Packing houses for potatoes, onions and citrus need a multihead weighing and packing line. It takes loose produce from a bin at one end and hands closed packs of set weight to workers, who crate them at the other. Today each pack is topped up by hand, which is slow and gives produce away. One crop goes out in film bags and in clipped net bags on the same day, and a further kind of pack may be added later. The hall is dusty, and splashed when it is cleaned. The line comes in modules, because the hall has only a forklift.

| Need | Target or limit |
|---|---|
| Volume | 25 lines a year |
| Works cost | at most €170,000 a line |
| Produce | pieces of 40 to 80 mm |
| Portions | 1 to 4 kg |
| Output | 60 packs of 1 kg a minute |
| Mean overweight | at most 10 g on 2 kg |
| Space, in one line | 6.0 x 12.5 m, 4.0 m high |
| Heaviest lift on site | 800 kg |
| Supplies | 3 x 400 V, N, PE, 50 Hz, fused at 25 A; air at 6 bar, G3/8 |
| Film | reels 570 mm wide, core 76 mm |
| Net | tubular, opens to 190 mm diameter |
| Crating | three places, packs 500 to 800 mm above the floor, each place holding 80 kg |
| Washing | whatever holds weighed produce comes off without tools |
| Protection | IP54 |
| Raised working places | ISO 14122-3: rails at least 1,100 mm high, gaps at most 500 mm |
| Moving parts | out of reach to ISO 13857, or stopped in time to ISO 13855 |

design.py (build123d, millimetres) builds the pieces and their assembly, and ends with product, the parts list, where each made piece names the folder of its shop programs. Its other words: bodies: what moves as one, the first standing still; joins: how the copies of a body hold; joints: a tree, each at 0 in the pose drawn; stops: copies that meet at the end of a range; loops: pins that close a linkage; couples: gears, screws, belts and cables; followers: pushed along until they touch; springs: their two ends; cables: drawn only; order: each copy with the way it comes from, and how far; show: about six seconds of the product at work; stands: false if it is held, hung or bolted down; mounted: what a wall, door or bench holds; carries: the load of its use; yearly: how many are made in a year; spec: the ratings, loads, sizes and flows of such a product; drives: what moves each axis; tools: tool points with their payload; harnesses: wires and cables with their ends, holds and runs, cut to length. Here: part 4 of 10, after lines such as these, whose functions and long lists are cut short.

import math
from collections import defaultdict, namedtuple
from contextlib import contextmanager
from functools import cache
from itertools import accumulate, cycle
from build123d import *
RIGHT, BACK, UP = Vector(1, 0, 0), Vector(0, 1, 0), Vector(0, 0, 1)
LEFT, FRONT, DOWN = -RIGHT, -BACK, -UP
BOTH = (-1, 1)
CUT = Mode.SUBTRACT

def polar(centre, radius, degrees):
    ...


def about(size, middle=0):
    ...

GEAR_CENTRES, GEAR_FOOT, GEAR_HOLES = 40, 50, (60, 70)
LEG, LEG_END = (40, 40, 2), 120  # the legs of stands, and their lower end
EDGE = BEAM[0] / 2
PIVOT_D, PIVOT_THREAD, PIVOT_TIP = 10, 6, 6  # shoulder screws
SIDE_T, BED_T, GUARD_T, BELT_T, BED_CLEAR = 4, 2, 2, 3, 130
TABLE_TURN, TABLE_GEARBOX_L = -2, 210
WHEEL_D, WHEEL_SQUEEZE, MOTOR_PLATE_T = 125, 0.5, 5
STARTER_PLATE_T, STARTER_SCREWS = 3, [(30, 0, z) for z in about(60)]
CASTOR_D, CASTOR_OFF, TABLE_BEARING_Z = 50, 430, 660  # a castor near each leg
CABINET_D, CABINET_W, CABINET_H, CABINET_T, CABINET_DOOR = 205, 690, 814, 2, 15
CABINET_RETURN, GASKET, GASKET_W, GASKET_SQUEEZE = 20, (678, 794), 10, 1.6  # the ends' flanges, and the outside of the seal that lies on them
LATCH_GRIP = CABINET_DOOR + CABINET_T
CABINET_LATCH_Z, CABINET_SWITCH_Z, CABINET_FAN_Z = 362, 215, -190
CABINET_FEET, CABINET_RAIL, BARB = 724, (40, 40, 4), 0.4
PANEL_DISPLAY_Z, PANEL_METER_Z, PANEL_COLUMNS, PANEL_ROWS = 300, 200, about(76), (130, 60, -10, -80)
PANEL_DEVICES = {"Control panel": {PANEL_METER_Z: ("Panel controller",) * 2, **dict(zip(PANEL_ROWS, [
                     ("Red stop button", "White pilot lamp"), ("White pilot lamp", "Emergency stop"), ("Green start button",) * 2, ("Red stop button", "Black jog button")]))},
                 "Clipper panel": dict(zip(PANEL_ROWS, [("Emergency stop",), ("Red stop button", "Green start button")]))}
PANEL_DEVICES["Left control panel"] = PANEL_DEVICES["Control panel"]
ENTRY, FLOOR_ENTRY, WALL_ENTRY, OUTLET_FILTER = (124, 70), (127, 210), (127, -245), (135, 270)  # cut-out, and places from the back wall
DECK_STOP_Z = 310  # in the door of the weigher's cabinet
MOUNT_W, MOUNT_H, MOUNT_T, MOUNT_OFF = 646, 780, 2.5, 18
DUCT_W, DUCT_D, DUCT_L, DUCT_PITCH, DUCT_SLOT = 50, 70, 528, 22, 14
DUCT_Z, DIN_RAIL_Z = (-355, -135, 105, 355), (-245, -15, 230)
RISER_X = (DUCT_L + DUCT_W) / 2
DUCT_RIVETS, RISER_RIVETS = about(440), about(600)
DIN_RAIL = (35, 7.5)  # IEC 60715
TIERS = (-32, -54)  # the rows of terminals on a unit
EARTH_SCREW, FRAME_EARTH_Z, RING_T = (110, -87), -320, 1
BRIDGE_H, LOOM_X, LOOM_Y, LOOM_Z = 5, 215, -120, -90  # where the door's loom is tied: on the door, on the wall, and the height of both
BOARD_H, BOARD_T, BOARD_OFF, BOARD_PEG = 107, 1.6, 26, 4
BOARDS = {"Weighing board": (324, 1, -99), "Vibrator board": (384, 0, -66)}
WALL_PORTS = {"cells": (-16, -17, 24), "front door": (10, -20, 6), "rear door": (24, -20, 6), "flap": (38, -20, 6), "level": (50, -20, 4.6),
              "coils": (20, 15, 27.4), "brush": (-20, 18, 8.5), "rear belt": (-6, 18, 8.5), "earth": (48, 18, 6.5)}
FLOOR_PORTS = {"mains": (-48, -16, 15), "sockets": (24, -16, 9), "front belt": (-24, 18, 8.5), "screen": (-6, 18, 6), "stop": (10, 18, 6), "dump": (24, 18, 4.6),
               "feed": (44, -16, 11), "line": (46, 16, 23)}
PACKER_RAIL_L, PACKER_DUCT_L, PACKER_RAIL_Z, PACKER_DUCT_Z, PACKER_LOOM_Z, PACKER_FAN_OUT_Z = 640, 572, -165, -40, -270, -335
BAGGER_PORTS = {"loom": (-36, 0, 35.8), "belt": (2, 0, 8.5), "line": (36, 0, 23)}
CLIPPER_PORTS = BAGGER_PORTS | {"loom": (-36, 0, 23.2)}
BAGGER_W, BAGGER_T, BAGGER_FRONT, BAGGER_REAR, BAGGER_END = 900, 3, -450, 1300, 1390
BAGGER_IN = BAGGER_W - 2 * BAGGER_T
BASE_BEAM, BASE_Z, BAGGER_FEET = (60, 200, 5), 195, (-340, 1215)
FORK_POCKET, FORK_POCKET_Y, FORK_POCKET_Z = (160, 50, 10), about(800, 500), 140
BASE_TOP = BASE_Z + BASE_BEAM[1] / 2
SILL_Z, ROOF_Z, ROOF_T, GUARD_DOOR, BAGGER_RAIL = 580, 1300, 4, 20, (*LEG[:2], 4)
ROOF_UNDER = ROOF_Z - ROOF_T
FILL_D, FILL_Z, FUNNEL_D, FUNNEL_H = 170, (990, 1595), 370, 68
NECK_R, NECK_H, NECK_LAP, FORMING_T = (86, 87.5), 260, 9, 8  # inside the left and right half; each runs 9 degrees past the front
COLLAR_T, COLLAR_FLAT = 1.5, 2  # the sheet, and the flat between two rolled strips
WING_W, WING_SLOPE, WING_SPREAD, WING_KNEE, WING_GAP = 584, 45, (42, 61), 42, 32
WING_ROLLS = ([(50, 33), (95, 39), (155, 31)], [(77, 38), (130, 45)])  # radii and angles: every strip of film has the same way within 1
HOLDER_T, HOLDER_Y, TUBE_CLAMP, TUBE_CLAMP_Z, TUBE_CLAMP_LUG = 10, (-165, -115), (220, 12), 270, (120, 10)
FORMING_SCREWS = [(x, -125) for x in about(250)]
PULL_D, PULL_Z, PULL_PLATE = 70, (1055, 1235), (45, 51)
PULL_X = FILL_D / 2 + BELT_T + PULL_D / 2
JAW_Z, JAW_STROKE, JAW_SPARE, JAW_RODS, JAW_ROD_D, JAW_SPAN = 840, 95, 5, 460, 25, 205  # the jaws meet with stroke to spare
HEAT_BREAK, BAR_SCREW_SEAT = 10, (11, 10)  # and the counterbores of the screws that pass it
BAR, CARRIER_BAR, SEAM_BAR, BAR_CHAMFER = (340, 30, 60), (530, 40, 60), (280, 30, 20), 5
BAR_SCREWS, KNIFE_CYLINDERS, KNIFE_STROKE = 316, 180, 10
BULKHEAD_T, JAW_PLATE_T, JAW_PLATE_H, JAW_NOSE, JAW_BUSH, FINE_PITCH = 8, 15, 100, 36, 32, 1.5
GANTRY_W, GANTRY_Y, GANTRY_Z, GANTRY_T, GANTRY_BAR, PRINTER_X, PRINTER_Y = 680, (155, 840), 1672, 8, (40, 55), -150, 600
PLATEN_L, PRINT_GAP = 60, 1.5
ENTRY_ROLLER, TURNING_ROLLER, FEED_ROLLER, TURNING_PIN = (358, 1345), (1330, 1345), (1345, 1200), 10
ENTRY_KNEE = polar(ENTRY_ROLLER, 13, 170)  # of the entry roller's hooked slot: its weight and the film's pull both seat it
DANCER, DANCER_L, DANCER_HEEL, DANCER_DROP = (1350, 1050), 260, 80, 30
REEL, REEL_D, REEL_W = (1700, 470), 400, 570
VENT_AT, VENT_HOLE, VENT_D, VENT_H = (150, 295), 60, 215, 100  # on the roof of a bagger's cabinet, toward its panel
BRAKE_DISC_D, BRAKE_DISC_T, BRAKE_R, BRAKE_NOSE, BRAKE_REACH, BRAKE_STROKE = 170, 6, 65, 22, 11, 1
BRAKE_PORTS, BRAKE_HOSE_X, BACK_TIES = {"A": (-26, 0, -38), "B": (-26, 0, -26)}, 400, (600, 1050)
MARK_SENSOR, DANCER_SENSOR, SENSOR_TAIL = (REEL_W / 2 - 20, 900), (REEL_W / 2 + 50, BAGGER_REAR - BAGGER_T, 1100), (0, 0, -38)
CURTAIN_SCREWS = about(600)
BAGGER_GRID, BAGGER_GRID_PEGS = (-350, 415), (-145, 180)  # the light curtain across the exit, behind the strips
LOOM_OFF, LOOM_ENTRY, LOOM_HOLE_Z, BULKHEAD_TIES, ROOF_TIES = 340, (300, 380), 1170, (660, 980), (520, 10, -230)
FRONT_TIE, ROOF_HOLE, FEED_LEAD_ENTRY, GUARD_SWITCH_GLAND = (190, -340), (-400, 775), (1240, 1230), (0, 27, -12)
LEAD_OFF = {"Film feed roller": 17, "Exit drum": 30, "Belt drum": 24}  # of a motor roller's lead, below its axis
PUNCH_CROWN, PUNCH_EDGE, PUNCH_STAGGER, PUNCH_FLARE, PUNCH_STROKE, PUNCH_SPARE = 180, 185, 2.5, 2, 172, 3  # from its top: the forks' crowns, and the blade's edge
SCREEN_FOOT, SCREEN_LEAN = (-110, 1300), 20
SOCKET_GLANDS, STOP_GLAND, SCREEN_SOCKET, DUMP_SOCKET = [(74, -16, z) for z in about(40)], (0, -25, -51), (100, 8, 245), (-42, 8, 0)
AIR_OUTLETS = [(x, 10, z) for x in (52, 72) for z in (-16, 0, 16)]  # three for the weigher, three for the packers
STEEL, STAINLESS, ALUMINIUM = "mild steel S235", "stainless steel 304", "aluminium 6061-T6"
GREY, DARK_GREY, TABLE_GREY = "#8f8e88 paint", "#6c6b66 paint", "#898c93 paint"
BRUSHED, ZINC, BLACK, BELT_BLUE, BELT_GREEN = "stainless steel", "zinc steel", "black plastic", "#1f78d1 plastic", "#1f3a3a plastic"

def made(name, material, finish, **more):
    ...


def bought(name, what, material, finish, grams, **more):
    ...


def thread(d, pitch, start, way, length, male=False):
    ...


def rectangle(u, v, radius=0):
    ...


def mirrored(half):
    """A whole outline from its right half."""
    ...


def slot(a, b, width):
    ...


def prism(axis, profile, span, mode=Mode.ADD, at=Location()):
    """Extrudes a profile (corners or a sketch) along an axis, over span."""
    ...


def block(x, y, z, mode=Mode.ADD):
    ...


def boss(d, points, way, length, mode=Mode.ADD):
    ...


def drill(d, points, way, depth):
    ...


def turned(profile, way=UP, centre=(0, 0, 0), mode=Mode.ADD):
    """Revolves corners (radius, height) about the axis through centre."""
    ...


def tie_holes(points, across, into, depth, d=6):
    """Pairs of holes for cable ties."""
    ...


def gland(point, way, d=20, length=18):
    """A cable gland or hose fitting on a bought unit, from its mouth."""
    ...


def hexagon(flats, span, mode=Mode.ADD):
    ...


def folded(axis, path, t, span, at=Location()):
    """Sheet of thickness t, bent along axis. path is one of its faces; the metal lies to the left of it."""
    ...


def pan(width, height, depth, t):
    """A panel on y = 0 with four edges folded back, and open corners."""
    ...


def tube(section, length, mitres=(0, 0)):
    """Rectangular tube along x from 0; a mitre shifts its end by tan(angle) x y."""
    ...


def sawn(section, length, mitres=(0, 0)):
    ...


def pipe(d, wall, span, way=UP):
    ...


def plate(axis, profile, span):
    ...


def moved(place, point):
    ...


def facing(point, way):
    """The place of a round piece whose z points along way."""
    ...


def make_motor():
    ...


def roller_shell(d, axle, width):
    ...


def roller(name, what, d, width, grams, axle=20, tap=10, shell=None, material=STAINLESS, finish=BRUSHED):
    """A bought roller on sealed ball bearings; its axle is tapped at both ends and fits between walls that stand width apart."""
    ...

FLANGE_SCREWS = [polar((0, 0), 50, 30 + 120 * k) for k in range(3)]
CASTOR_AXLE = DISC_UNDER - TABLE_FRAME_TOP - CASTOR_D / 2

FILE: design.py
@bought("Castor wheel", "fixed castor 50 with stem M10", "PA6", "white plastic", 40)
def make_castor_wheel():
    with BuildPart() as piece:
        turned([(4.05, -10), (CASTOR_D / 2, -10, 3), (CASTOR_D / 2, 10, 3), (4.05, 10)], RIGHT, (0, 0, CASTOR_AXLE))
    return piece.part


TABLE_GEARMOTOR = "in-line helical gearmotor, flange 120, i = 30, IEC 63 motor 400 V 0.18 kW"
TABLE_MOTOR = Pos(0, -GEAR_CENTRES, 70 - TABLE_GEARBOX_L) * Rot(-90, 0, 0)


@bought("Table gearbox", TABLE_GEARMOTOR, "aluminium A380", "#c9c9c4 paint", 9100, threads=[thread(6, 1, (*p, 0), DOWN, 17) for p in FLANGE_SCREWS])
def make_table_gearbox():
    motor = TABLE_MOTOR * make_motor()
    with BuildPart() as piece:
        add(motor)
        turned([(10.03, 0), (60, 0), (60, -19), (48, -19), (48, -30), (72, -45), (72, -TABLE_GEARBOX_L, 8), (0, -TABLE_GEARBOX_L),
                (0, -70.05), (30.1, -70.05), (30.1, -49.95), (10.03, -49.95)])
        drill(6, [(*p, 0) for p in FLANGE_SCREWS], DOWN, 17)
    return piece.part


@bought("Table gearbox shaft", TABLE_GEARMOTOR, "steel C45", "steel", 700)
def make_table_gearbox_shaft():
    with BuildPart() as piece:
        turned([(0, -70), (30, -70), (30, -50), (10, -50), (10, 22), (8, 22), (8, 52), (0, 52)])
        block(about(5), (0, 10), (25, 50))  # key
    return piece.part


@bought("Friction wheel", "drive wheel 125 x 18, polyurethane on a keyed steel hub, bore 16 P7", "rubber PU", "#7a5a2c plastic", 600)
def make_friction_wheel():
    with BuildPart() as piece:
        turned([(7.99, 0), (WHEEL_D / 2, 0, 3), (WHEEL_D / 2, 18, 3), (20, 18), (20, 30), (7.99, 30)])
        block(about(5), (0, 10.3), (0, 30), CUT)
    return piece.part


# ---------------------------------------------------------------- cabinets and controls


def cabinet_shell(*vents):
    """vents: the ends, -1 or 1 along y, at which its roof has a hole."""
    d, h = CABINET_D, CABINET_H / 2
    with BuildPart() as piece:
        folded("y", [(d, h - 25), (d, h), (0, h), (0, -h), (d, -h), (d, 25 - h)], CABINET_T, about(CABINET_W - 2 * CABINET_T))
        block(about(ENTRY[1], FLOOR_ENTRY[0]), about(ENTRY[0], FLOOR_ENTRY[1]), (-h, CABINET_T - h), CUT)
        for s in vents:
            drill(VENT_HOLE, [(VENT_AT[0], s * VENT_AT[1], h)], DOWN, CABINET_T)
    return piece.part


@made("Cabinet shell", STEEL, GREY)
def make_cabinet_shell():
    return cabinet_shell()


@made("Left vented shell", STEEL, GREY)
def make_left_vented_shell():
    return cabinet_shell(1)


@made("Right vented shell", STEEL, GREY)
def make_right_vented_shell():
    return cabinet_shell(-1)


@bought("Vent dome", f"domed roof vent {VENT_D} with a filter mat, to snap into a hole {VENT_HOLE}, IP54", "ABS", "chrome", 300)
def make_vent_dome():
    """The air of the door's fan leaves through its stem, and under the rim of its bright cowl."""
    r, rim, t = VENT_HOLE / 2, VENT_D / 2, 3
    with BuildPart() as piece:
        turned([(0, VENT_H), (45, VENT_H, 120), (rim, VENT_H - 30, 45), (rim, 28), (rim - t, 28), (rim - t, VENT_H - 32, 42), (44, VENT_H - t, 117), (0, VENT_H - t)])
        turned([(r - t, VENT_H - 3), (r, VENT_H - 3), (r, 8), (r + 25, 8, 5), (r + 25, 0), (r - 0.1, 0), (r - 0.1, -CABINET_T), (r + BARB, -CABINET_T), (r - 1, -8), (r - t, -8)])
        for way in (RIGHT, BACK):
            drill(32, [UP * (VENT_H - 35) - way * (r + 1)], way, VENT_HOLE + 2)
    return piece.part


def cabinet_end(s=1):
    """Its front edge is folded toward the cabinet's middle, on the side s; with the shell's flanges it makes a frame for the gasket, welded at the corners."""
    t, front, length = CABINET_T, CABINET_D / 2, CABINET_H - 50
    prism("y", rectangle(about(CABINET_D), about(CABINET_H), 2 * t), about(t))
    block((front - 2.5 * t, front), about(t), about(length), CUT)
    folded("z", [(front - 3 * t, -s * t / 2), (front, -s * t / 2), (front, s * (CABINET_RETURN - t / 2))][::s], t, about(length - 2))


@made("Cabinet end", STEEL, GREY)
def make_cabinet_end():
    with BuildPart() as piece:
        cabinet_end()
    return piece.part


@made("Cabinet entry end", STEEL, GREY)
def make_cabinet_entry_end():
    with BuildPart() as piece:
        cabinet_end()
        for (x, z), (w, h) in ((WALL_ENTRY, ENTRY), (OUTLET_FILTER, (92, 92))):
            block(about(w, x - CABINET_D / 2), about(CABINET_T), about(h, z), CUT)
    return piece.part


def footed_end(s=1):
    """Its two feet hold the cabinet off the machine's side."""
    sole = CABINET_T - CABINET_D / 2 - CABINET_RAIL[0]
    cabinet_end(s)
    for z in about(CABINET_FEET):
        folded("z", [(0, s * CABINET_T / 2), (sole, s * CABINET_T / 2), (sole, s * 26)][::s], CABINET_T, about(60, z))


@made("Packer cabinet end", STEEL, GREY)
def make_packer_cabinet_end():
    with BuildPart() as piece:
        footed_end()
    return piece.part


def device_panel(name, s=1):
    with BuildPart() as piece:
        footed_end(s)
        block(about(100), about(CABINET_T), about(60, PANEL_DISPLAY_Z), CUT)
        for z, row in PANEL_DEVICES[name].items():
            for x, device in zip(PANEL_COLUMNS[::-1], row):
                if device == "Panel controller":
                    block(about(45.4, x), about(CABINET_T), about(45.4, z), CUT)  # meter 48 cutout
                else:
                    drill(22.4, [(x, -CABINET_T, z)], BACK, 2 * CABINET_T)  # 22 hole
    return piece.part


@made("Control panel", STEEL, GREY)
def make_control_panel():
    return device_panel("Control panel")


@made("Left control panel", STEEL, GREY)
def make_left_control_panel():
    return device_panel("Left control panel", -1)


@made("Clipper panel", STEEL, GREY)
def make_clipper_panel():
    return device_panel("Clipper panel")


def cabinet_door(*buttons):
    """Its open corners lie outside the gasket, and drain the gutter round it."""
    with BuildPart() as piece:
        pan(CABINET_W - 2, CABINET_H - 10, CABINET_DOOR, CABINET_T)
        drill(22.4, [(x, 0, z) for x, z in ((0, CABINET_LATCH_Z), *buttons)], BACK, CABINET_T)
        for size, z in ((45.4, CABINET_SWITCH_Z), (177, CABINET_FAN_Z)):
            block(about(size), (0, CABINET_T), about(size, z), CUT)
    return piece.part


@made("Cabinet door", STEEL, GREY)
def make_cabinet_door():
    return cabinet_door()


@made("Deck cabinet door", STEEL, GREY)
def make_deck_cabinet_door():
    return cabinet_door((LOOM_X, DECK_STOP_Z))


@bought("Door gasket", "self-adhesive magnetic bellows gasket 10 x 14.6, welded to a frame 678 x 794", "TPE", "black rubber", 420)
def make_door_gasket():
    """Its magnets draw it onto the cabinet's flanges all round, and the shut door squeezes its bellows by a tenth"""
    with BuildPart() as piece:
        for inset, mode in ((0, Mode.ADD), (GASKET_W, CUT)):
            prism("y", rectangle(*(about(size - 2 * inset) for size in GASKET), GASKET_W + 2 - inset), (CABINET_T, CABINET_DOOR + GASKET_SQUEEZE), mode)
    return piece.part


@made("Cabinet rail", STEEL, GREY)
def make_cabinet_rail():
    return sawn(CABINET_RAIL, CABINET_W - 50)


@bought("Latch housing", "weld-in quarter-turn latch", STEEL, ZINC, 60)
def make_latch_housing():
    with BuildPart() as piece:
        turned([(5.03, -4), (11.2, -4), (11.2, CABINET_T), (15, CABINET_T), (15, 5), (10, 5), (10, LATCH_GRIP), (5.03, LATCH_GRIP)], BACK)
    return piece.part


@bought("Latch cam", "weld-in quarter-turn latch", STEEL, ZINC, 35)
def make_latch_cam():
    """The ramps on its tongue draw the door onto the gasket."""
    grip = LATCH_GRIP + 0.05
    with BuildPart() as piece:
        turned([(0, -7), (8, -7), (8, -4.05), (5, -4.05), (5, grip + 1), (0, grip + 1)], BACK)
        block(about(7), (-13, -7), about(7))
        prism("z", mirrored([(5, grip), (11, grip + 2.5), (11, grip + 4)]), (-9, 32))
    return piece.part


def panel_round(profile):
    """A snap-in 22 device, with its face toward -y."""
    turned([(0, 45), (11, 45), (11, 8), (11.2 + BARB, CABINET_T), (11.2, CABINET_T), (11.2, 0), *profile], BACK)


def make_push_button():
    with BuildPart() as piece:
        panel_round([(15, 0), (15, -9), (12, -10), (12, -13, 2), (0, -13)])
    return piece.part

for colour, use in (("Red", "stop button"), ("Green", "start button"), ("White", "pilot lamp"), ("Black", "jog button")):
    bought(f"{colour} {use}", f"snap-in {use} 22, {colour.lower()}, 24 V", "PA6", f"{colour.lower()} plastic", 35)(make_push_button)


@bought("Emergency stop", "emergency stop 22, mushroom 40, 2 NC, 24 V", "PA6", "#c8281e plastic", 60)
def make_emergency_stop():
    with BuildPart() as piece:
        panel_round([(30, 0), (30, -1.5), (14, -1.5), (14, -20), (20, -20), (20, -34, 8), (0, -34)])
    return piece.part


@bought("Signal lamp", "snap-in signal lamp 22, 24 V 1 W", "PC", "#8d8d88 plastic", 50)
def make_signal_lamp():
    with BuildPart() as piece:
        panel_round([(14, 0), (14, -5), (7, -5), (7, -30), (14, -30), (14, -65, 5), (0, -65)])
    return piece.part


SOCKET_TAPS = [(s * x, y, z) for s in BOTH for x, y, z in STARTER_SCREWS]


@bought("Socket box", "box with two shuttered service sockets 230 V 16 A, two glands and a blanking plug, IP54", "PC", "#e6e8ea plastic", 550, inside="#1f55b0 plastic",
        threads=[thread(6, 1, p, FRONT, 12) for p in SOCKET_TAPS])
def make_socket_box():
    with BuildPart() as piece:
        prism("y", rectangle((-75, 60), about(96), 8), (-50, 0))
        for x in about(56, -8):
            boss(48, [(x, -50, 0)], FRONT, 6)
            drill(39, [(x, -56, 0)], BACK, 17.5)  # CEE 7/3
            drill(5.5, [(u, -38.5, 0) for u in about(19, x)], BACK, 4)
        for mouth in SOCKET_GLANDS:
            gland(mouth, RIGHT, 20, 14)
        drill(6, SOCKET_TAPS, FRONT, 12)
    return piece.part


def panel_frame(front, body, depth, proud):
    """A unit that snaps into a square cut-out, with its face toward -y."""
    prism("y", rectangle(about(front[0]), about(front[1]), 3), (-proud, 0))
    block(about(body[0]), (0, depth), about(body[1]))
    prism("z", mirrored([(body[0] / 2 + BARB, CABINET_T), (body[0] / 2, min(depth, 8))]), about(20))  # snap lugs


def panel_square(front, body, depth, proud):
    panel_frame(front, body, depth, proud)
    block(about(body[0] - 10), (-proud, 1 - proud), about(body[1] - 10), CUT)


@bought("Main switch", "lockable main switch, 3 poles, 400 V 32 A, for a 45 cut-out", "PA6", BLACK, 180)
def make_main_switch():
    with BuildPart() as piece:
        panel_frame((66, 66), (45.4, 45.4), 55, 8)
        boss(56, [(0, 0, 0)], FRONT, 18)
        prism("y", rectangle(about(14), about(62), 5), (-36, -18))
    return piece.part


def entry_plate(ports):
    with BuildPart() as piece:
        panel_frame((ENTRY[0] + 20, ENTRY[1] + 20), ENTRY, 5, 5)
        for x, z, d in ports.values():
            drill(d, [(x, -5, z)], BACK, 10)
    return piece.part


for where, ports in (("Wall", WALL_PORTS), ("Floor", FLOOR_PORTS), ("Bagger", BAGGER_PORTS), ("Clipper", CLIPPER_PORTS)):
    bought(f"{where} gland plate", "snap-in membrane gland plate 124 x 70, IP54", "TPE", "#8b9094 plastic", 110)(lambda ports=ports: entry_plate(ports))


@bought("Outlet filter", "snap-in outlet filter 116, IP54", "ABS", "#a9c2b6 plastic", 120)
def make_outlet_filter():
    with BuildPart() as piece:
        panel_frame((116, 116), (92, 92), 14, 6)
        with Locations(Plane.XZ), GridLocations(0, 16, 1, 5):
            Box(78, 8, 40, mode=CUT)
    return piece.part


@bought("Display", "operator display 4 inch, 24 V 5 W", "ABS", "#3c4850 plastic", 250)
def make_display():
    with BuildPart() as piece:
        panel_square((114, 74), (100, 60), 35, 6)
    return piece.part


@bought("Panel controller", "controller 48 x 48, 24 V 3 W", "ABS", BLACK, 140)
def make_panel_controller():
    with BuildPart() as piece:
        panel_square((48, 48), (45.4, 45.4), 70, 6)
    return piece.part


@bought("Filter fan", "filter fan 204 with foamed gasket, IP54, 230 V 19 W", "ABS", "#a9c2b6 plastic", 1100)
def make_filter_fan():
    with BuildPart() as piece:
        panel_square((204, 204), (177, 177), 45, 8)
        with Locations(Plane.XZ.offset(7)), GridLocations(0, 18, 1, 9):
            Box(160, 9, 8, mode=CUT)
    return piece.part


SCREEN = Pos(0, *SCREEN_FOOT) * Rot(-SCREEN_LEAN, 0, 0)
STATION_UNITS = {"Touch screen": (SCREEN, [(x, 130) for x in about(200)]), "Stop box": (Pos(70, -3, 1060), [(15, z) for z in about(50)]),
                 "Socket box": (Pos(53, -3, 1170) * Rot(0, 180, 0), [(x, z) for x, _, z in SOCKET_TAPS[:2]]), "Air service unit": (Pos(290, -3, 1260), [(x, 0) for x in about(40)])}


@made("Station plate", STEEL, GREY)
def make_station_plate():
    with BuildPart() as piece:
        folded("x", [(0, 1000), (0, 1245), polar(SCREEN_FOOT, 3, -SCREEN_LEAN), polar(polar(SCREEN_FOOT, 3, -SCREEN_LEAN), 220, 90 - SCREEN_LEAN)], 3, (-EDGE, 140))
        prism("y", [(0, 40), (0, 220), (-120, 220, 8), (-120, 40, 8)], (0, 3), at=SCREEN)
        prism("y", [(140, 1100), (330, 1210, 10), (330, 1290, 8), (150, 1290, 8), (150, 1225, 3), (140, 1225)], (-3, 0))  # the wing for the air inlet
        for place, screws in STATION_UNITS.values():
            with Locations(*[place * facing((x, 0, z), BACK) for x, z in screws]):
                Cylinder(3.3, 8, mode=CUT)
        drill(20, [moved(STATION_UNITS["Air service unit"][0], DUMP_SOCKET)], FRONT, 10)
    return piece.part


def station_taps(name):
    return [(x, 0, z) for x, z in STATION_UNITS[name][1]]


@bought("Touch screen", "touch panel 12 inch in a case, 24 V 25 W", ALUMINIUM, "#c3c4cf paint", 4500, threads=[thread(6, 1, p, FRONT, 12) for p in station_taps("Touch screen")])
def make_touch_screen():
    with BuildPart() as piece:
        prism("y", rectangle(about(295), (-15, 270), 10), (-55, 0))
        block(about(250), (-55, -53), (55, 248), CUT)
        drill(6, station_taps("Touch screen"), FRONT, 12)
        boss(12, [SCREEN_SOCKET], FRONT, 8)
    return piece.part


def stop_box(width):
    prism("y", rectangle((37 - width, 37), about(74), 8), (-55, 0))
    turned([(0, 55), (14, 55), (14, 72), (20, 72), (20, 86, 8), (0, 86)], FRONT)
    drill(6, station_taps("Stop box"), FRONT, 12)
    gland(STOP_GLAND, DOWN, 18, 14)


STOP_BOX_TAPS = [thread(6, 1, p, FRONT, 12) for p in station_taps("Stop box")]


@bought("Stop box", "emergency stop, 2 NC, and reset button in a box, 24 V", "PC", "#d9c81e plastic", 330, threads=STOP_BOX_TAPS)
def make_stop_box():
    with BuildPart() as piece:
        stop_box(114)
        turned([(0, 55), (14, 55), (14, 64), (11, 66), (0, 66)], FRONT, (-52, 0, 0))
    return piece.part


@bought("Bin stop box", "emergency stop in a box, 2 NC, 24 V", "PC", "#d9c81e plastic", 250, threads=STOP_BOX_TAPS)
def make_bin_stop_box():
    with BuildPart() as piece:
        stop_box(74)
    return piece.part


AIR_PORT = (85, -32, 0)


@bought("Air service unit", "lockable dump valve, filter regulator with gauge, soft start and six push-in outlets 8, G3/8, 24 V 2 W", ALUMINIUM, "#b4b9bf paint", 1100,
        threads=[thread(6, 1, p, FRONT, 12) for p in station_taps("Air service unit")] + [thread(16.66, 1.337, AIR_PORT, LEFT, 14)])
def make_air_service_unit():
    with BuildPart() as piece:
        block(about(2 * AIR_PORT[0]), (-60, 0), about(50))
        turned([(0, -95), (4, -95), (4, -87), (20, -87, 12), (20, -25), (17, -25), (17, 48, 4), (0, 48)], centre=(45, -32, 0))
        block((-20, 10), (-48, -16), (25, 55))  # solenoid
        turned([(0, -70), (9, -70, 3), (9, -25), (0, -25)], centre=(-50, -32, 0))  # silencer
        for x in (-25, 15):
            block(about(2, x), (-60, -58), about(50), CUT)  # between its three modules
        boss(42, [(45, -60, 0), (-50, -60, 0)], FRONT, 20)
        drill(6, station_taps("Air service unit"), FRONT, 12)
        drill(16.66, [AIR_PORT], LEFT, 14)  # G3/8 port
        boss(12, [DUMP_SOCKET], FRONT, 8)
        boss(14, AIR_OUTLETS, FRONT, 10)
    return piece.part


# ---------------------------------------------------------------- the weigher's switchgear


@made("Mounting plate", STEEL, GREY)
def make_mounting_plate():
    half = MOUNT_W / 2
    rivets = [(x, 0, z) for x in DUCT_RIVETS for z in DUCT_Z] + [(s * RISER_X, 0, z) for s in BOTH for z in RISER_RIVETS]
    with BuildPart() as piece:
        folded("z", [(-half, MOUNT_OFF), (-half, 0), (half, 0), (half, MOUNT_OFF)], MOUNT_T, about(MOUNT_H))
        drill(6.5, rivets, BACK, MOUNT_T)
        drill(6, [(EARTH_SCREW[0], 0, EARTH_SCREW[1])], BACK, MOUNT_T)
    return piece.part


def din_rail(length):
    w, h = DIN_RAIL
    return plate("x", [(-y, z) for z, y in mirrored([(13.5, 0), (13.5, h - 1), (w / 2, h - 1), (w / 2, h), (12.5, h), (12.5, 1)])], about(length))


for rail, length in (("DIN rail", DUCT_L - 8), ("Long DIN rail", PACKER_RAIL_L)):
    bought(rail, f"top-hat rail IEC 60715 35 x 7.5, {length} long", STEEL, ZINC, round(0.35 * length))(lambda length=length: din_rail(length))


@bought("Earth tab", "weld-on earthing tab 6.3", STEEL, "copper", 1.1)
def make_earth_tab():
    return plate("z", [(0, 0), (0, 8), (-12, 8), (-12, 8.8), (0.8, 8.8), (0.8, 0.8), (10, 0.8), (10, 0)], about(6.3))


@bought("Tie bridge", "weld-on bridge for a cable tie", STEEL, "copper", 4)
def make_tie_bridge():
    """On y = 0, along z."""
    with BuildPart() as piece:
        folded("x", [(0, 20), (0, 8), (BRIDGE_H - 1, 8), (BRIDGE_H - 1, -8), (0, -8), (0, -20)], 1, about(8))
    return piece.part


def duct(length, rivets):
    block(about(length), (-DUCT_D, 0), about(DUCT_W))
    block(about(length), (-DUCT_D, -2), about(DUCT_W - 3), CUT)
    for x in rivets:
        turned([(0, 0), (3.2, 0), (3.2, MOUNT_T), (3.25 + BARB, MOUNT_T), (2.5, MOUNT_T + 4), (0, MOUNT_T + 4)], BACK, (x, 0, 0))


def slotted_duct(length, rivets):
    with BuildPart() as piece:
        duct(length, rivets)
        with Locations((0, -DUCT_D / 2 - 12, 0)), GridLocations(DUCT_PITCH, 0, length // DUCT_PITCH - 1, 1):
            Box(DUCT_SLOT, DUCT_D, DUCT_W, mode=CUT)
    return piece.part


@bought("Wiring duct", f"slotted wiring duct {DUCT_W} x {DUCT_D}, {DUCT_L} long, with snap rivets", "PVC", "#9a9ea2 plastic", 210)
def make_wiring_duct():
    return slotted_duct(DUCT_L, DUCT_RIVETS)


@bought("Packer duct", f"self-adhesive slotted wiring duct {DUCT_W} x {DUCT_D}, {PACKER_DUCT_L} long", "PVC", "#9a9ea2 plastic", 225)
def make_packer_duct():
    return slotted_duct(PACKER_DUCT_L, ())


@bought("Riser duct", f"wiring duct {DUCT_W} x {DUCT_D}, 760 long, with snap rivets", "PVC", "#9a9ea2 plastic", 320)
def make_riser_duct():
    """Its wall is broken out where the other ducts meet it."""
    with BuildPart() as piece:
        duct(DUCT_Z[-1] - DUCT_Z[0] + DUCT_W, RISER_RIVETS)
        for z in DUCT_Z:
            block(about(DUCT_W, z), (-DUCT_D, -6), about(DUCT_W), CUT)
    return piece.part


def rail_foot(width):
    """The recess and the catches that snap over a top-hat rail."""
    w, h = DIN_RAIL
    prism("x", [(-y, z) for z, y in mirrored([(w / 2 + 1, 0), (w / 2 + 1, 3), (w / 2 - BARB, h - 1), (w / 2, h - 1), (w / 2, h)])], about(width), CUT)


RAIL_UNITS = {}


def rail_unit(name, what, colour, grams, size, upper, lower):
    """A unit for the rail, with its front's features. upper and lower name its terminals from the left; a stroke begins the second tier."""
    width, height, depth = size
    RAIL_UNITS[name] = {pin: ((k + 0.5) * width / len(tier.split()) - width / 2, y, s * height / 2)
                        for s, side in ((1, upper), (-1, lower)) for y, tier in zip(TIERS, side.split("/")) for k, pin in enumerate(tier.split()) if pin != "-"}

    def register(front):
        def maker():
            shoulder = TIERS["/" in upper + lower] - 12
            with BuildPart() as piece:
                prism("x", [(y, z) for z, y in mirrored([(height / 2, -3), (height / 2, shoulder), (height / 2 - 20, shoulder), (height / 2 - 20, -depth)])], about(width))
                rail_foot(width)
                with Locations(*RAIL_UNITS[name].values()):
                    Box(4, 4, 1, mode=CUT)
                with Locations(*{(x, shoulder, z - math.copysign(10, z)) for x, y, z in RAIL_UNITS[name].values() if y == TIERS[0]}):
                    Box(4, 6, 4, mode=CUT)  # for the screwdriver
                front(width, -depth)
            return piece.part
        return bought(name, what, "PA6", f"{colour} plastic", grams)(maker)
    return register


def breaker_toggles(width, face, poles):
    edges = [n * width / sum(poles) - width / 2 for n in accumulate(poles, initial=0)]
    for a, b in zip(edges, edges[1:]):
        block((a + 3, b - 3), (face - 9, face), (0, 9))
    for x in edges[1:-1]:
        block(about(0.8, x), (face, face + 2), about(60), CUT)


@rail_unit("Breaker row", "circuit breakers on two comb busbars, 400 V: C6, RCBO B16 30 mA; behind the contactor C10 3-pole, 2 x C10, C16 3-pole", "#e4e4df", 1350, (196, 86, 72),
           "L1 L2 L3 K1 K2 K3 - N T1 T2 T3", "D1 D2 D3 V1 V2 C SL SN P1 P2 P3")
def make_breaker_row(width, face):
    breaker_toggles(width, face, (3, 1, 1, 1, 2, 3))


@rail_unit("Inverter", "inverter 400 V 0.37 kW with motor protection and Modbus, for the rail", "#3a3f45", 800, (44, 130, 135), "L1 L2 L3 PE", "U V W E/A B G")
def make_inverter(width, face):
    block(about(width - 12), (face, face + 1), (20, 36), CUT)
    boss(16, [(0, face, -4)], FRONT, 5)
    with Locations((0, face + 32, 0)), GridLocations(9, 0, 4, 1):
        Box(4, 44, 100, mode=CUT)  # air passes between the fins


@rail_unit("Power supply", "power supply 230 V to 24 V 10 A, 240 W, short-circuit proof, for the rail", "#b7bcc2", 900, (60, 124, 115), "P1 P2 M1 M2", "L N PE")
def make_power_supply(width, face):
    with Locations((0, face + 35, 0)), GridLocations(9, 0, 5, 1):
        Box(4, 50, 100, mode=CUT)


@rail_unit("Safety relay", "safety relay for six two-channel stop buttons, monitored reset, 24 V 3 W, 2 NO, for the rail", "#e2c318", 380, (66, 100, 115), "A1 13 A2 X1/23 14 24 X2",
           "S11 S12 S13 S14 R1 R2 - S21 S22 S23 S24 - - S31 S32 S33 S34 -/- S41 S42 S43 S44 - - S51 S52 S53 S54 - - S61 S62 S63 S64 -")
def make_safety_relay(width, face):
    block(about(width - 8), (face, face + 1), about(40), CUT)


@rail_unit("Contactor", "contactor 3 poles 400 V 25 A with mirror contact, coil 24 V 4 W with suppressor", "#6f757b", 330, (45, 80, 90), "L1 L2 L3/A1 A2", "T1 T2 T3/21 22")
def make_contactor(width, face):
    block(about(14), (face - 2, face), about(10))


@rail_unit("Packer breakers", "motor breaker 0.4 to 1 A, C10 3-pole and C6 on a comb busbar, 400 V, with through terminals; PE bonded to the rail", "#e4e4df", 950, (144, 86, 72),
           "S1 S2 S3 N E1 E2 L1 L2 L3 -/D1 D2 D3 - - - - - - -", "C n1 e1 n2 e2 i1 i2 i3 i4 i5/M1 M2 M3 U V W E o1 o2 o3 o4 o5")
def make_packer_breakers(width, face):
    breaker_toggles(width, face, (3, 3, 1, 1))


@rail_unit("Packer controller", "compact controller with safety inputs, fused outputs, Modbus and through terminals for the stop button, 24 V 8 W, for the rail", "#4b5158", 450, (110, 110, 85),
           "I1 I2 I3 I4 I5 Q1 Q2 S1 S2 S3 S4 P M A B/P3 M3 A3 B3 K1 K2 P1 M1 P4 M4 A4 B4", "R1 R2 R3 F1 F2 F3 G1 G2 G3 G4 s1 s2 s3 s4 W1 W2 W3/Y1 Y2 Y3 Z1 Z2 Z3 H1 H2 H3 H4 X1 X2 U1 U2 U3 V1 V2 V3 V4")
def make_packer_controller(width, face):
    for z in about(44):
        block(about(width - 16), (face, face + 1), about(6, z), CUT)


@rail_unit("Stepper drive", "two-axis stepper drive 48 V 5 A with Modbus, fed with 230 V, for the rail", "#2b2e33", 850, (56, 130, 110), "P M A B", "L N E/11 12 13 14 21 22 23 24")
def make_stepper_drive(width, face):
    with Locations((0, face + 20, 0)), GridLocations(9, 0, 5, 1):
        Box(4, 28, 100, mode=CUT)


@rail_unit("Heat controller", "three-zone heat controller with solid-state outputs 230 V, each behind its own 4 A fuse, type J inputs with cold junction and Modbus, for the rail", "#3a3f45", 600, (72, 100, 100),
           "P M A B", "T1 T2 T3 N E 11 12 13 14 15/21 22 23 24 25 31 32 33 34 35")
def make_heat_controller(width, face):
    with Locations((0, face + 16, 0)), GridLocations(9, 0, 7, 1):
        Box(4, 20, 100, mode=CUT)


@rail_unit("Valve block", "block of seven 5/2 valves with dump valve, silencer and Modbus, 24 V 6 W, for the rail", "#8f969d", 550, (88, 90, 75),
           "- - - P M A B", "1A 2A 3A 4A 5A 6A 7A -/1B 2B 3B 4B 5B 6B 7B air")
def make_valve_block(width, face):
    with Locations((0, face, 0)), GridLocations(width / 8, 0, 7, 1):
        Box(0.8, 4, 50, mode=CUT)


@rail_unit("Terminal strip", "21 feed-through terminals 6 mm2 with end stops; N and PE bridged, PE bonded to the rail", "#9b9f9c", 330, (130, 60, 50),
           "L1 L2 L3 N1 E1 N2 E2 N3 E3 N4 E4 E5 E6 E7 E8 P1 P2 P3 P4 P5 P6", "l1 l2 l3 n1 e1 n2 e2 n3 e3 n4 e4 e5 e6 e7 e8 p1 p2 p3 p4 p5 p6")
def make_terminal_strip(width, face):
    with Locations((0, face, 0)), GridLocations(width / 21, 0, 20, 1):
        Box(0.8, 4, 30, mode=CUT)


# piece, rail, place along it
SWITCHGEAR = [("Terminal strip", 0, 196), ("Safety relay", 1, 110), ("Power supply", 1, 176), ("Contactor", 1, 241),
              *[("Inverter", 2, (3 * k - 11) * DUCT_PITCH) for k in range(5)], ("Breaker row", 2, 154)]


def board_pegs(name):
    return [(x, y) for x in (*about(BOARDS[name][0] - 10), *about(5 * DUCT_PITCH)) for y in ((31,) if name == "Vibrator board" else (-12, 31))]


def bare_board(name):
    with BuildPart() as piece:
        block(about(BOARDS[name][0]), about(BOARD_H), (0, BOARD_T))
        drill(BOARD_PEG, [(*p, 0) for p in board_pegs(name)], UP, BOARD_T)
    return piece.part


@made("Weighing board", "FR4", "green plastic")
def make_weighing_board():
    """Reads the 14 cells, picks the combination, and works the valves, vibrators and inverters."""
    return bare_board("Weighing board")


@made("Vibrator board", "FR4", "green plastic")
def make_vibrator_board():
    """Fires each of the 16 coils for a part of every second half-wave."""
    return bare_board("Vibrator board")


def board_carrier(name):
    """The board lies on its rim and snaps onto its pegs."""
    width, r = BOARDS[name][0], BOARD_PEG / 2
    with BuildPart() as piece:
        block(about(width), (-BOARD_OFF, -3), about(BOARD_H))
        block(about(width - 4), (-BOARD_OFF, -11), about(BOARD_H - 6), CUT)
        rail_foot(width)
        for x, z in board_pegs(name):
            turned([(0, 11 - BOARD_OFF), (2 * r, 11 - BOARD_OFF), (2 * r, 0), (r - 0.05, 0), (r - 0.05, BOARD_T), (r + BARB, BOARD_T), (r - 0.6, BOARD_T + 3), (0, BOARD_T + 3)],
                   FRONT, (x, -BOARD_OFF, z))
    return piece.part


for board, (width, _, _) in BOARDS.items():
    bought(f"{board} carrier", f"circuit board carrier for the rail, {BOARD_H} x {width}, with snap posts", "PVC", "#2f7a4c plastic", width)(lambda board=board: board_carrier(board))


# ---------------------------------------------------------------- baggers


# The ports that drive a cylinder out and in, and the way that their hoses leave
NOSE_PORTS = {"Jaw cylinder": ({"A": (0, 38, -36), "B": (0, 38, -18)}, BACK), "Punch cylinder": ({"A": (0, 45, -36), "B": (0, 45, -18)}, BACK),
              "Short cylinder": ({"A": (-4.5, 0, -68), "B": (4.5, 0, -68)}, DOWN)}


def nose_cylinder(name, bore, stroke, length, nose, rod, reach, tip, grams):
    """A round air cylinder, drawn in, on the shoulder of its nose. nose and tip are threads: diameter, pitch, length."""
    what, piston = f"round air cylinder {bore} x {stroke}", (-0.25 * bore - 10 - stroke - 0.4 * bore, -0.25 * bore - 10 - stroke)

    def barrel():
        with BuildPart() as piece:
            turned([(0, -length), (bore / 2 + 3, -length, 2), (bore / 2 + 3, 0), (nose[0] / 2, 0), (nose[0] / 2, nose[2]), (rod / 2 + 0.03, nose[2]),
                    (rod / 2 + 0.03, piston[1] + stroke), (bore / 2, piston[1] + stroke), (bore / 2, piston[0]), (0, piston[0])])
            ports, out = NOSE_PORTS[name]
            boss(min(14, bore / 2), ports.values(), -out, 12)
        return piece.part

    def piston_rod():
        with BuildPart() as piece:
            turned([(0, piston[0]), (bore / 2 - 0.03, piston[0]), (bore / 2 - 0.03, piston[1]), (rod / 2, piston[1]), (rod / 2, reach), (0, reach)])
            boss(tip[0], [(0, 0, reach)], UP, tip[2])
        return piece.part

    bought(name, what, ALUMINIUM, "aluminium", grams[0], threads=[thread(*nose[:2], (0, 0, 0), UP, nose[2], True)])(barrel)
    bought(f"{name} rod", what, STAINLESS, "chrome", grams[1], threads=[thread(*tip[:2], (0, 0, reach), UP, tip[2], True)])(piston_rod)


JAW_REACH, KNIFE_REACH = JAW_SPAN - JAW_STROKE - BAR[1] - HEAT_BREAK - CARRIER_BAR[1], CARRIER_BAR[1] + HEAT_BREAK + 2
nose_cylinder("Jaw cylinder", 50, JAW_STROKE + JAW_SPARE, 180, (JAW_NOSE, FINE_PITCH, 15), 20, JAW_REACH, (16, FINE_PITCH, 22), (900, 750))
nose_cylinder("Punch cylinder", 63, PUNCH_STROKE + PUNCH_SPARE, 255, (JAW_NOSE, FINE_PITCH, 15), 20, JAW_REACH, (16, FINE_PITCH, 22), (1700, 1070))
nose_cylinder("Short cylinder", 16, KNIFE_STROKE, 60, (16, FINE_PITCH, 18), 6, KNIFE_REACH, (6, 1, 7), (60, 30))
roller("Film feed roller", "rubber-lagged motor roller 24 V 50 W,", 50, BAGGER_IN, 3600, 14, 8, material=ALUMINIUM, finish="black rubber")
roller("Dancer roller", "film guide roller", 50, BAGGER_IN - 21, 2100, 14, 8, material=ALUMINIUM, finish="aluminium")


DROP_IN_ROLLER = f"film guide roller 50 x {BAGGER_IN} with pins for open slots"


@bought("Film roller axle", DROP_IN_ROLLER, STAINLESS, BRUSHED, 1100)
def make_film_roller_axle():
    with BuildPart() as piece:
        boss(14, [(-BAGGER_IN / 2, 0, 0)], RIGHT, BAGGER_IN)
        boss(TURNING_PIN, [(-BAGGER_W / 2 - 3, 0, 0)], RIGHT, BAGGER_W + 6)
    return piece.part


@bought("Film roller", DROP_IN_ROLLER, ALUMINIUM, "aluminium", 1100)
def make_film_roller():
    return roller_shell(50, 14, BAGGER_IN)


@made("Bagger base beam", STEEL, DARK_GREY)
def make_bagger_base_beam():
    length, height, corner = FORK_POCKET
    with BuildPart() as piece:
        tube(BASE_BEAM, BAGGER_END - BAGGER_FRONT)
        drill(16, [(y - BAGGER_FRONT, 0, -BASE_BEAM[1] / 2) for y in BAGGER_FEET], UP, 8)
        for y in FORK_POCKET_Y:
            prism("y", rectangle(about(length, y - BAGGER_FRONT), about(height, FORK_POCKET_Z - BASE_Z), corner), about(BASE_BEAM[0]), CUT)
        for s in BOTH:
            drill(6.5, [(BAGGER_GRID[0] - BAGGER_FRONT, s * BASE_BEAM[0] / 2, BAGGER_GRID[1] + BAGGER_GRID_PEGS[0] - BASE_Z)], FRONT * s, BASE_BEAM[2])
    return piece.part


@made("Bagger side", STEEL, DARK_GREY)
def make_bagger_side():
    low = BASE_TOP - 45
    with BuildPart() as piece:
        prism("x", [(BAGGER_FRONT, low), (BAGGER_END, low), (BAGGER_END, 1400, 30), (850, 1470, 30), (60, 1470, 30), (-270, 1360, 10), (-270, ROOF_Z, 5), (BAGGER_FRONT, ROOF_Z)], about(BAGGER_T))
        drill(9, [(-BAGGER_T, *p) for p in (ENTRY_ROLLER, FEED_ROLLER)], RIGHT, 2 * BAGGER_T)
        drill(PIVOT_THREAD, [(-BAGGER_T, *DANCER)], RIGHT, 2 * BAGGER_T)
        drill(6.5, [(-BAGGER_T, BAGGER_GRID[0], BAGGER_GRID[1] + BAGGER_GRID_PEGS[1])], RIGHT, 2 * BAGGER_T)
        for start, end in ((TURNING_ROLLER, polar(TURNING_ROLLER, 100, 90)), (ENTRY_ROLLER, ENTRY_KNEE), (ENTRY_KNEE, polar(ENTRY_KNEE, 150, 90))):
            prism("x", slot(start, end, TURNING_PIN), about(BAGGER_T), CUT)
        for d, place in ((80, LOOM_ENTRY), (16, FEED_LEAD_ENTRY), (14, polar(FEED_ROLLER, LEAD_OFF["Film feed roller"], 270))):
            drill(d, [(-BAGGER_T, *place)], RIGHT, 2 * BAGGER_T)  # cables
    return piece.part


@made("Bagger back", STEEL, DARK_GREY, threads=[thread(18, 1, (DANCER_SENSOR[0], 0, DANCER_SENSOR[2] - BASE_TOP), FRONT, BAGGER_T)])
def make_bagger_back():
    with BuildPart() as piece:
        folded("x", [(-40, 0), (0, 0), (0, ROOF_UNDER - BASE_TOP)], BAGGER_T, about(BAGGER_IN))
        drill(18, [(DANCER_SENSOR[0], 0, DANCER_SENSOR[2] - BASE_TOP)], FRONT, BAGGER_T)
        drill(20, [(BRAKE_HOSE_X, 0, REEL[1] - BRAKE_R - BASE_TOP)], FRONT, BAGGER_T)  # the brake's hoses
        tie_holes([(BRAKE_HOSE_X, 0, z - BASE_TOP) for z in BACK_TIES], RIGHT, FRONT, BAGGER_T)
    return piece.part


@made("Bulkhead", STEEL, GREY, threads=[thread(12, 1.75, (x, 0, 0), FRONT, BULKHEAD_T) for x in about(JAW_RODS)])
def make_bulkhead():
    """About the middle of the jaws."""
    with BuildPart() as piece:
        block(about(BAGGER_IN), (-BULKHEAD_T, 0), (SILL_Z - JAW_Z, ROOF_UNDER - JAW_Z))
        drill(JAW_NOSE, [(0, 0, 0)], FRONT, BULKHEAD_T)
        drill(12, [(x, 0, 0) for x in about(JAW_RODS)], FRONT, BULKHEAD_T)
        for d, off, z in ((50, LOOM_OFF, LOOM_HOLE_Z), (40, PULL_X, PULL_Z[1])):
            drill(d, [(x, 0, z - JAW_Z) for x in about(2 * off)], FRONT, BULKHEAD_T)  # cables and hoses
        tie_holes([(x, 0, z - JAW_Z) for x in about(2 * LOOM_OFF) for z in BULKHEAD_TIES], RIGHT, FRONT, BULKHEAD_T)
    return piece.part


@made("Bagger roof", STEEL, GREY, threads=[thread(18, 1, (*MARK_SENSOR, 0), DOWN, ROOF_T)])
def make_bagger_roof():
    with BuildPart() as piece:
        block(about(BAGGER_IN), (BAGGER_FRONT + LEG[0], BAGGER_REAR), (-ROOF_T, 0))
        drill(FILL_D + 6, [(0, 0, 0)], DOWN, ROOF_T)
        drill(8, [(*p, 0) for p in FORMING_SCREWS], DOWN, ROOF_T)
        drill(30, [(*ROOF_HOLE, 0)], DOWN, ROOF_T)
        drill(18, [(*MARK_SENSOR, 0)], DOWN, ROOF_T)
        tie_holes([(x, y, 0) for x in about(2 * LOOM_OFF) for y in ROOF_TIES], RIGHT, DOWN, ROOF_T)
        tie_holes([(x, FRONT_TIE[1], 0) for x in about(2 * FRONT_TIE[0])], BACK, DOWN, ROOF_T)
    return piece.part


@made("Bagger post", STEEL, GREY)
def make_bagger_post():
    return sawn(LEG, ROOF_Z - BASE_TOP)


@made("Bagger rail", STEEL, GREY)
def make_bagger_rail():
    length = BAGGER_IN - 2 * LEG[0]
    with BuildPart() as piece:
        tube(BAGGER_RAIL, length)
        drill(5, [(length / 2 + x, LEG[0] / 2, 0) for x in CURTAIN_SCREWS], FRONT, 8)
        drill(5, [(length / 2, 0, -LEG[1] / 2)], UP, 8)
    return piece.part


def guard_switch(width, reach):
    """The shut door lies on its face, between the poles of its magnet"""
    prism("z", rectangle(about(width), (-reach, 15), 4), (-24, 0))
    boss(5, [(0, 0, 0)], UP, 8)
    gland(GUARD_SWITCH_GLAND, BACK, 14, 12)


GUARD_SWITCH_SCREW = [thread(5, 0.8, (0, 0, 0), UP, 8, True)]


@bought("Guard switch", "inductive safety switch with magnetic catch 50 N, assured range 4, two outputs, 24 V 1 W, captive screw M5", "PA6", "#d9c81e plastic", 120, threads=GUARD_SWITCH_SCREW)
def make_guard_switch():
    with BuildPart() as piece:
        guard_switch(70, LEG[0] / 2)
    return piece.part


@bought("Twin guard switch", "inductive safety switch with two heads and two magnetic catches 50 N, assured range 4, two outputs, 24 V 1 W, captive screw M5", "PA6", "#d9c81e plastic", 200,
        threads=GUARD_SWITCH_SCREW)
def make_twin_guard_switch():
    reach = LEG[0] / 2 + GUARD_DOOR - GUARD_T
    with BuildPart() as piece:
        guard_switch(90, reach)
        prism("z", rectangle(about(90), (-reach, -LEG[0] / 2), 4), (0, 12))  # a heel before the rail keeps it square
    return piece.part


def curtain(width, drop, pitch, screws):
    with BuildPart() as piece:
        block(about(width), (0, 2), (-drop, 15))
        with Locations((0, 1, -drop / 2 - 15)), GridLocations(pitch, 0, round(width / pitch) - 1, 1):
            Box(0.4 * pitch if pitch < 50 else 3, 2, drop - 30, mode=CUT)
        drill(5.5, [(x, 0, 0) for x in screws], BACK, 2)
    return piece.part


@made("Bagger curtain", "rubber PU", "#8d939c plastic")
def make_bagger_curtain():
    return curtain(768, 305, 32, CURTAIN_SCREWS)


GUARD_W, GUARD_H = BAGGER_W / 2 - 3, ROOF_Z - SILL_Z


@made("Guard door", STEEL, "#9a9680 paint")
def make_guard_door():
    """Its meeting edge is folded forward, as a pull."""
    with BuildPart() as piece:
        pan(GUARD_W, GUARD_H, GUARD_DOOR, 2)
        block((-GUARD_W / 2, 10 - GUARD_W / 2), (0, GUARD_DOOR), about(GUARD_H), CUT)
        folded("z", [(8 - GUARD_W / 2, -20), (1 - GUARD_W / 2, 0), (12 - GUARD_W / 2, 0)], 2, about(GUARD_H - 10))
        prism("y", rectangle(about(GUARD_W - 90), about(GUARD_H - 100), 6), (0, 2), CUT)
    return piece.part


@made("Guard pane", "PC", "clear")
def make_guard_pane():
    return plate("y", rectangle(about(GUARD_W - 60), about(GUARD_H - 70), 6), (-4, 0))


@made("Gantry plate", STEEL, GREY)
def make_gantry_plate():
    """Carries the printer; its sides are folded down as four posts."""
    (front, rear), (post, bar), half, foot = GANTRY_Y, GANTRY_BAR, GANTRY_W / 2, ROOF_Z - GANTRY_Z
    with BuildPart() as piece:
        folded("y", [(half, foot), (half, GANTRY_T), (-half, GANTRY_T), (-half, foot)], GANTRY_T, GANTRY_Y)
        prism("x", rectangle((front + post, rear - post), (foot - 20, GANTRY_T - bar), 10), about(GANTRY_W), CUT)
        for y in ((0, PRINTER_Y - 40), (PRINTER_Y + 40, rear - post)):
            prism("z", rectangle(about(GANTRY_W - 2 * bar), y, 15), (0, GANTRY_T), CUT)
        drill(9, [(x, PRINTER_Y, 0) for x in about(120, PRINTER_X)], UP, GANTRY_T)
    return piece.part


FILM_RISE = (TURNING_ROLLER[1] - ENTRY_ROLLER[1] + 50) / (TURNING_ROLLER[0] - ENTRY_ROLLER[0])
PLATEN_Z = math.ceil(ENTRY_ROLLER[1] - 25 + FILM_RISE * (PRINTER_Y + PLATEN_L / 2 - ENTRY_ROLLER[0])) + 1


@bought("Printer", "thermal transfer film printer with platen bracket, 24 V 120 W", ALUMINIUM, "#566070 paint", 6000, threads=[thread(8, 1.25, (x, 0, 0), DOWN, 16) for x in about(120)])
def make_printer():
    """The film is drawn over its rubber-faced platen; the bracket reaches round the film's edge."""
    platen, edge = PLATEN_Z - GANTRY_Z, -REEL_W / 2 - 15 - PRINTER_X
    with BuildPart() as piece:
        boss(25, [(x, 0, 0) for x in about(120)], DOWN, 140)
        prism("x", rectangle(about(170), (platen + 12, platen + 212), 12), about(190))
        block(about(60), about(PLATEN_L - 10), (platen + PRINT_GAP, platen + 12))  # head
        prism("y", [(50, platen), (edge, platen, 3), (edge, platen + 40, 3), (-90, platen + 40), (-90, platen + 60), (edge - 20, platen + 60, 8), (edge - 20, platen - 20, 8), (50, platen - 20)], about(PLATEN_L))
        drill(8, [(x, 0, 0) for x in about(120)], DOWN, 16)
    return piece.part


@bought("Film sensor", "laser sensor M18 with teach-in for contrast or distance, range 400, 24 V 1 W, PNP, with lead", "brass C360", "nickel", 70, threads=[thread(18, 1, (0, 0, 0), UP, 14, True)])
def make_film_sensor():
    """One reads the print marks, and one watches the dancer."""
    with BuildPart() as piece:
        turned([(0, 13), (7, 13), (7, 14), (9, 14), (9, -34), (4, SENSOR_TAIL[2]), (0, SENSOR_TAIL[2])])  # sensor M18
        hexagon(24, (-4, 0))
    return piece.part


@made("Forming plate", STAINLESS, BRUSHED)
def make_forming_plate():
    foot = NECK_R[0] + NECK_H / math.tan(math.radians(WING_SLOPE))
    with BuildPart() as piece:
        prism("z", mirrored([(150, HOLDER_Y[0] - 10, 15), (150, 230, 15), (WING_W / 2, foot - 30, 15), (WING_W / 2, foot + 15, 15)]), (0, FORMING_T))
        prism("z", rectangle(about(220), (130, foot - 40), 15), (0, FORMING_T), CUT)
        for s, r in zip(BOTH, NECK_R):
            drill(2 * (r + COLLAR_T), [(s * COLLAR_FLAT / 2, NECK_R[0] - r, 0)], UP, FORMING_T)
        drill(9, [(*p, 0) for p in FORMING_SCREWS], UP, FORMING_T)
    return piece.part


def collar_former(r):
    """What lies under the right wing of a neck of radius r: the flat back, three rolled strips, a flat gusset and the lip."""
    size, place = 2 * r / sum(NECK_R), Pos(COLLAR_FLAT, NECK_R[0], NECK_H) * Rot(-WING_SLOPE, 0, 0)
    with BuildPart() as former:
        block((-WING_GAP, WING_W / 2), (-FILL_D, WING_W), (-FORMING_T, 2 * NECK_H))
        for spread, rolls in zip(WING_SPREAD, WING_ROLLS):
            place, corners, point, turn = place * Rot(0, 0, -spread), [(-800, 0)], (0, 0), 0
            for radius, angle in rolls:
                reach = size * radius * math.tan(math.radians(angle / 2))
                corners.append((*polar(point, reach, -turn), size * radius))
                turn += angle
                point = polar(corners[-1], reach + COLLAR_FLAT, -turn)
            far = polar(point, 1000, -turn)
            prism("y", [*corners, far, (-800, far[1])], about(1600), Mode.INTERSECT, place)
            place *= Pos(point[0], size * WING_KNEE, point[1]) * Rot(0, turn, 0)
    return former.part

def neck_half(r):
    former = collar_former(r)
    with BuildPart() as core:
        with Locations(Pos(COLLAR_FLAT / 2, NECK_R[0] - r, -FORMING_T) * Rot(0, 0, -90 - NECK_LAP)):
            Cylinder(r + COLLAR_T / 2, 2 * NECK_H, 180 + NECK_LAP, align=None)
        add(former, mode=Mode.INTERSECT)
    wall = core.faces().filter_by(GeomType.CYLINDER).sort_by(SortBy.AREA)[-1]
    return thicken(wall, COLLAR_T / 2, both=True)


def wing_half(r):
    former, foot = collar_former(r), COLLAR_T * math.cos(math.radians(WING_SLOPE))
    with BuildPart() as core:
        add(former)
        prism("x", [(WING_W, foot), (335, foot), (235, 50, 150), (0, 50, 200), (-FILL_D, 5), (-FILL_D, NECK_H), (WING_W, NECK_H)], (0, WING_W), Mode.INTERSECT)
        drill(2 * (r + 2 * COLLAR_T), [(COLLAR_FLAT / 2, NECK_R[0] - r, 0)], UP, 2 * NECK_H)
        block(about(WING_GAP), (-FILL_D, 0), (0, NECK_H), CUT)
    return thicken(core.faces().filter_by(lambda face: face.normal_at().Z > 0.05), -COLLAR_T)


def both_halves(half):
    left, right = map(half, NECK_R)
    return [mirror(left, Plane.YZ), right]


@made("Collar neck", STAINLESS, BRUSHED)
def make_collar_neck():
    """Its rim falls to two lips that cross in front, and lay one edge of the film over the other."""
    halves = both_halves(neck_half)
    with BuildPart() as piece:
        add(halves)
        block(about(COLLAR_FLAT), (NECK_R[0], NECK_R[0] + COLLAR_T), (-FORMING_T, NECK_H - COLLAR_T / 2 * math.tan(math.radians(WING_SLOPE))))
    return piece.part


@made("Collar wing", STAINLESS, BRUSHED)
def make_collar_wing():
    """The film climbs it at full width, and is led round to the whole rim of the neck; the weld there is ground round."""
    halves = both_halves(wing_half)
    with BuildPart() as piece:
        add(halves)
    return piece.part


@made("Fill tube", STAINLESS, BRUSHED)
def make_fill_tube():
    return pipe(FILL_D, 2, (0, FILL_Z[1] - FILL_Z[0]))
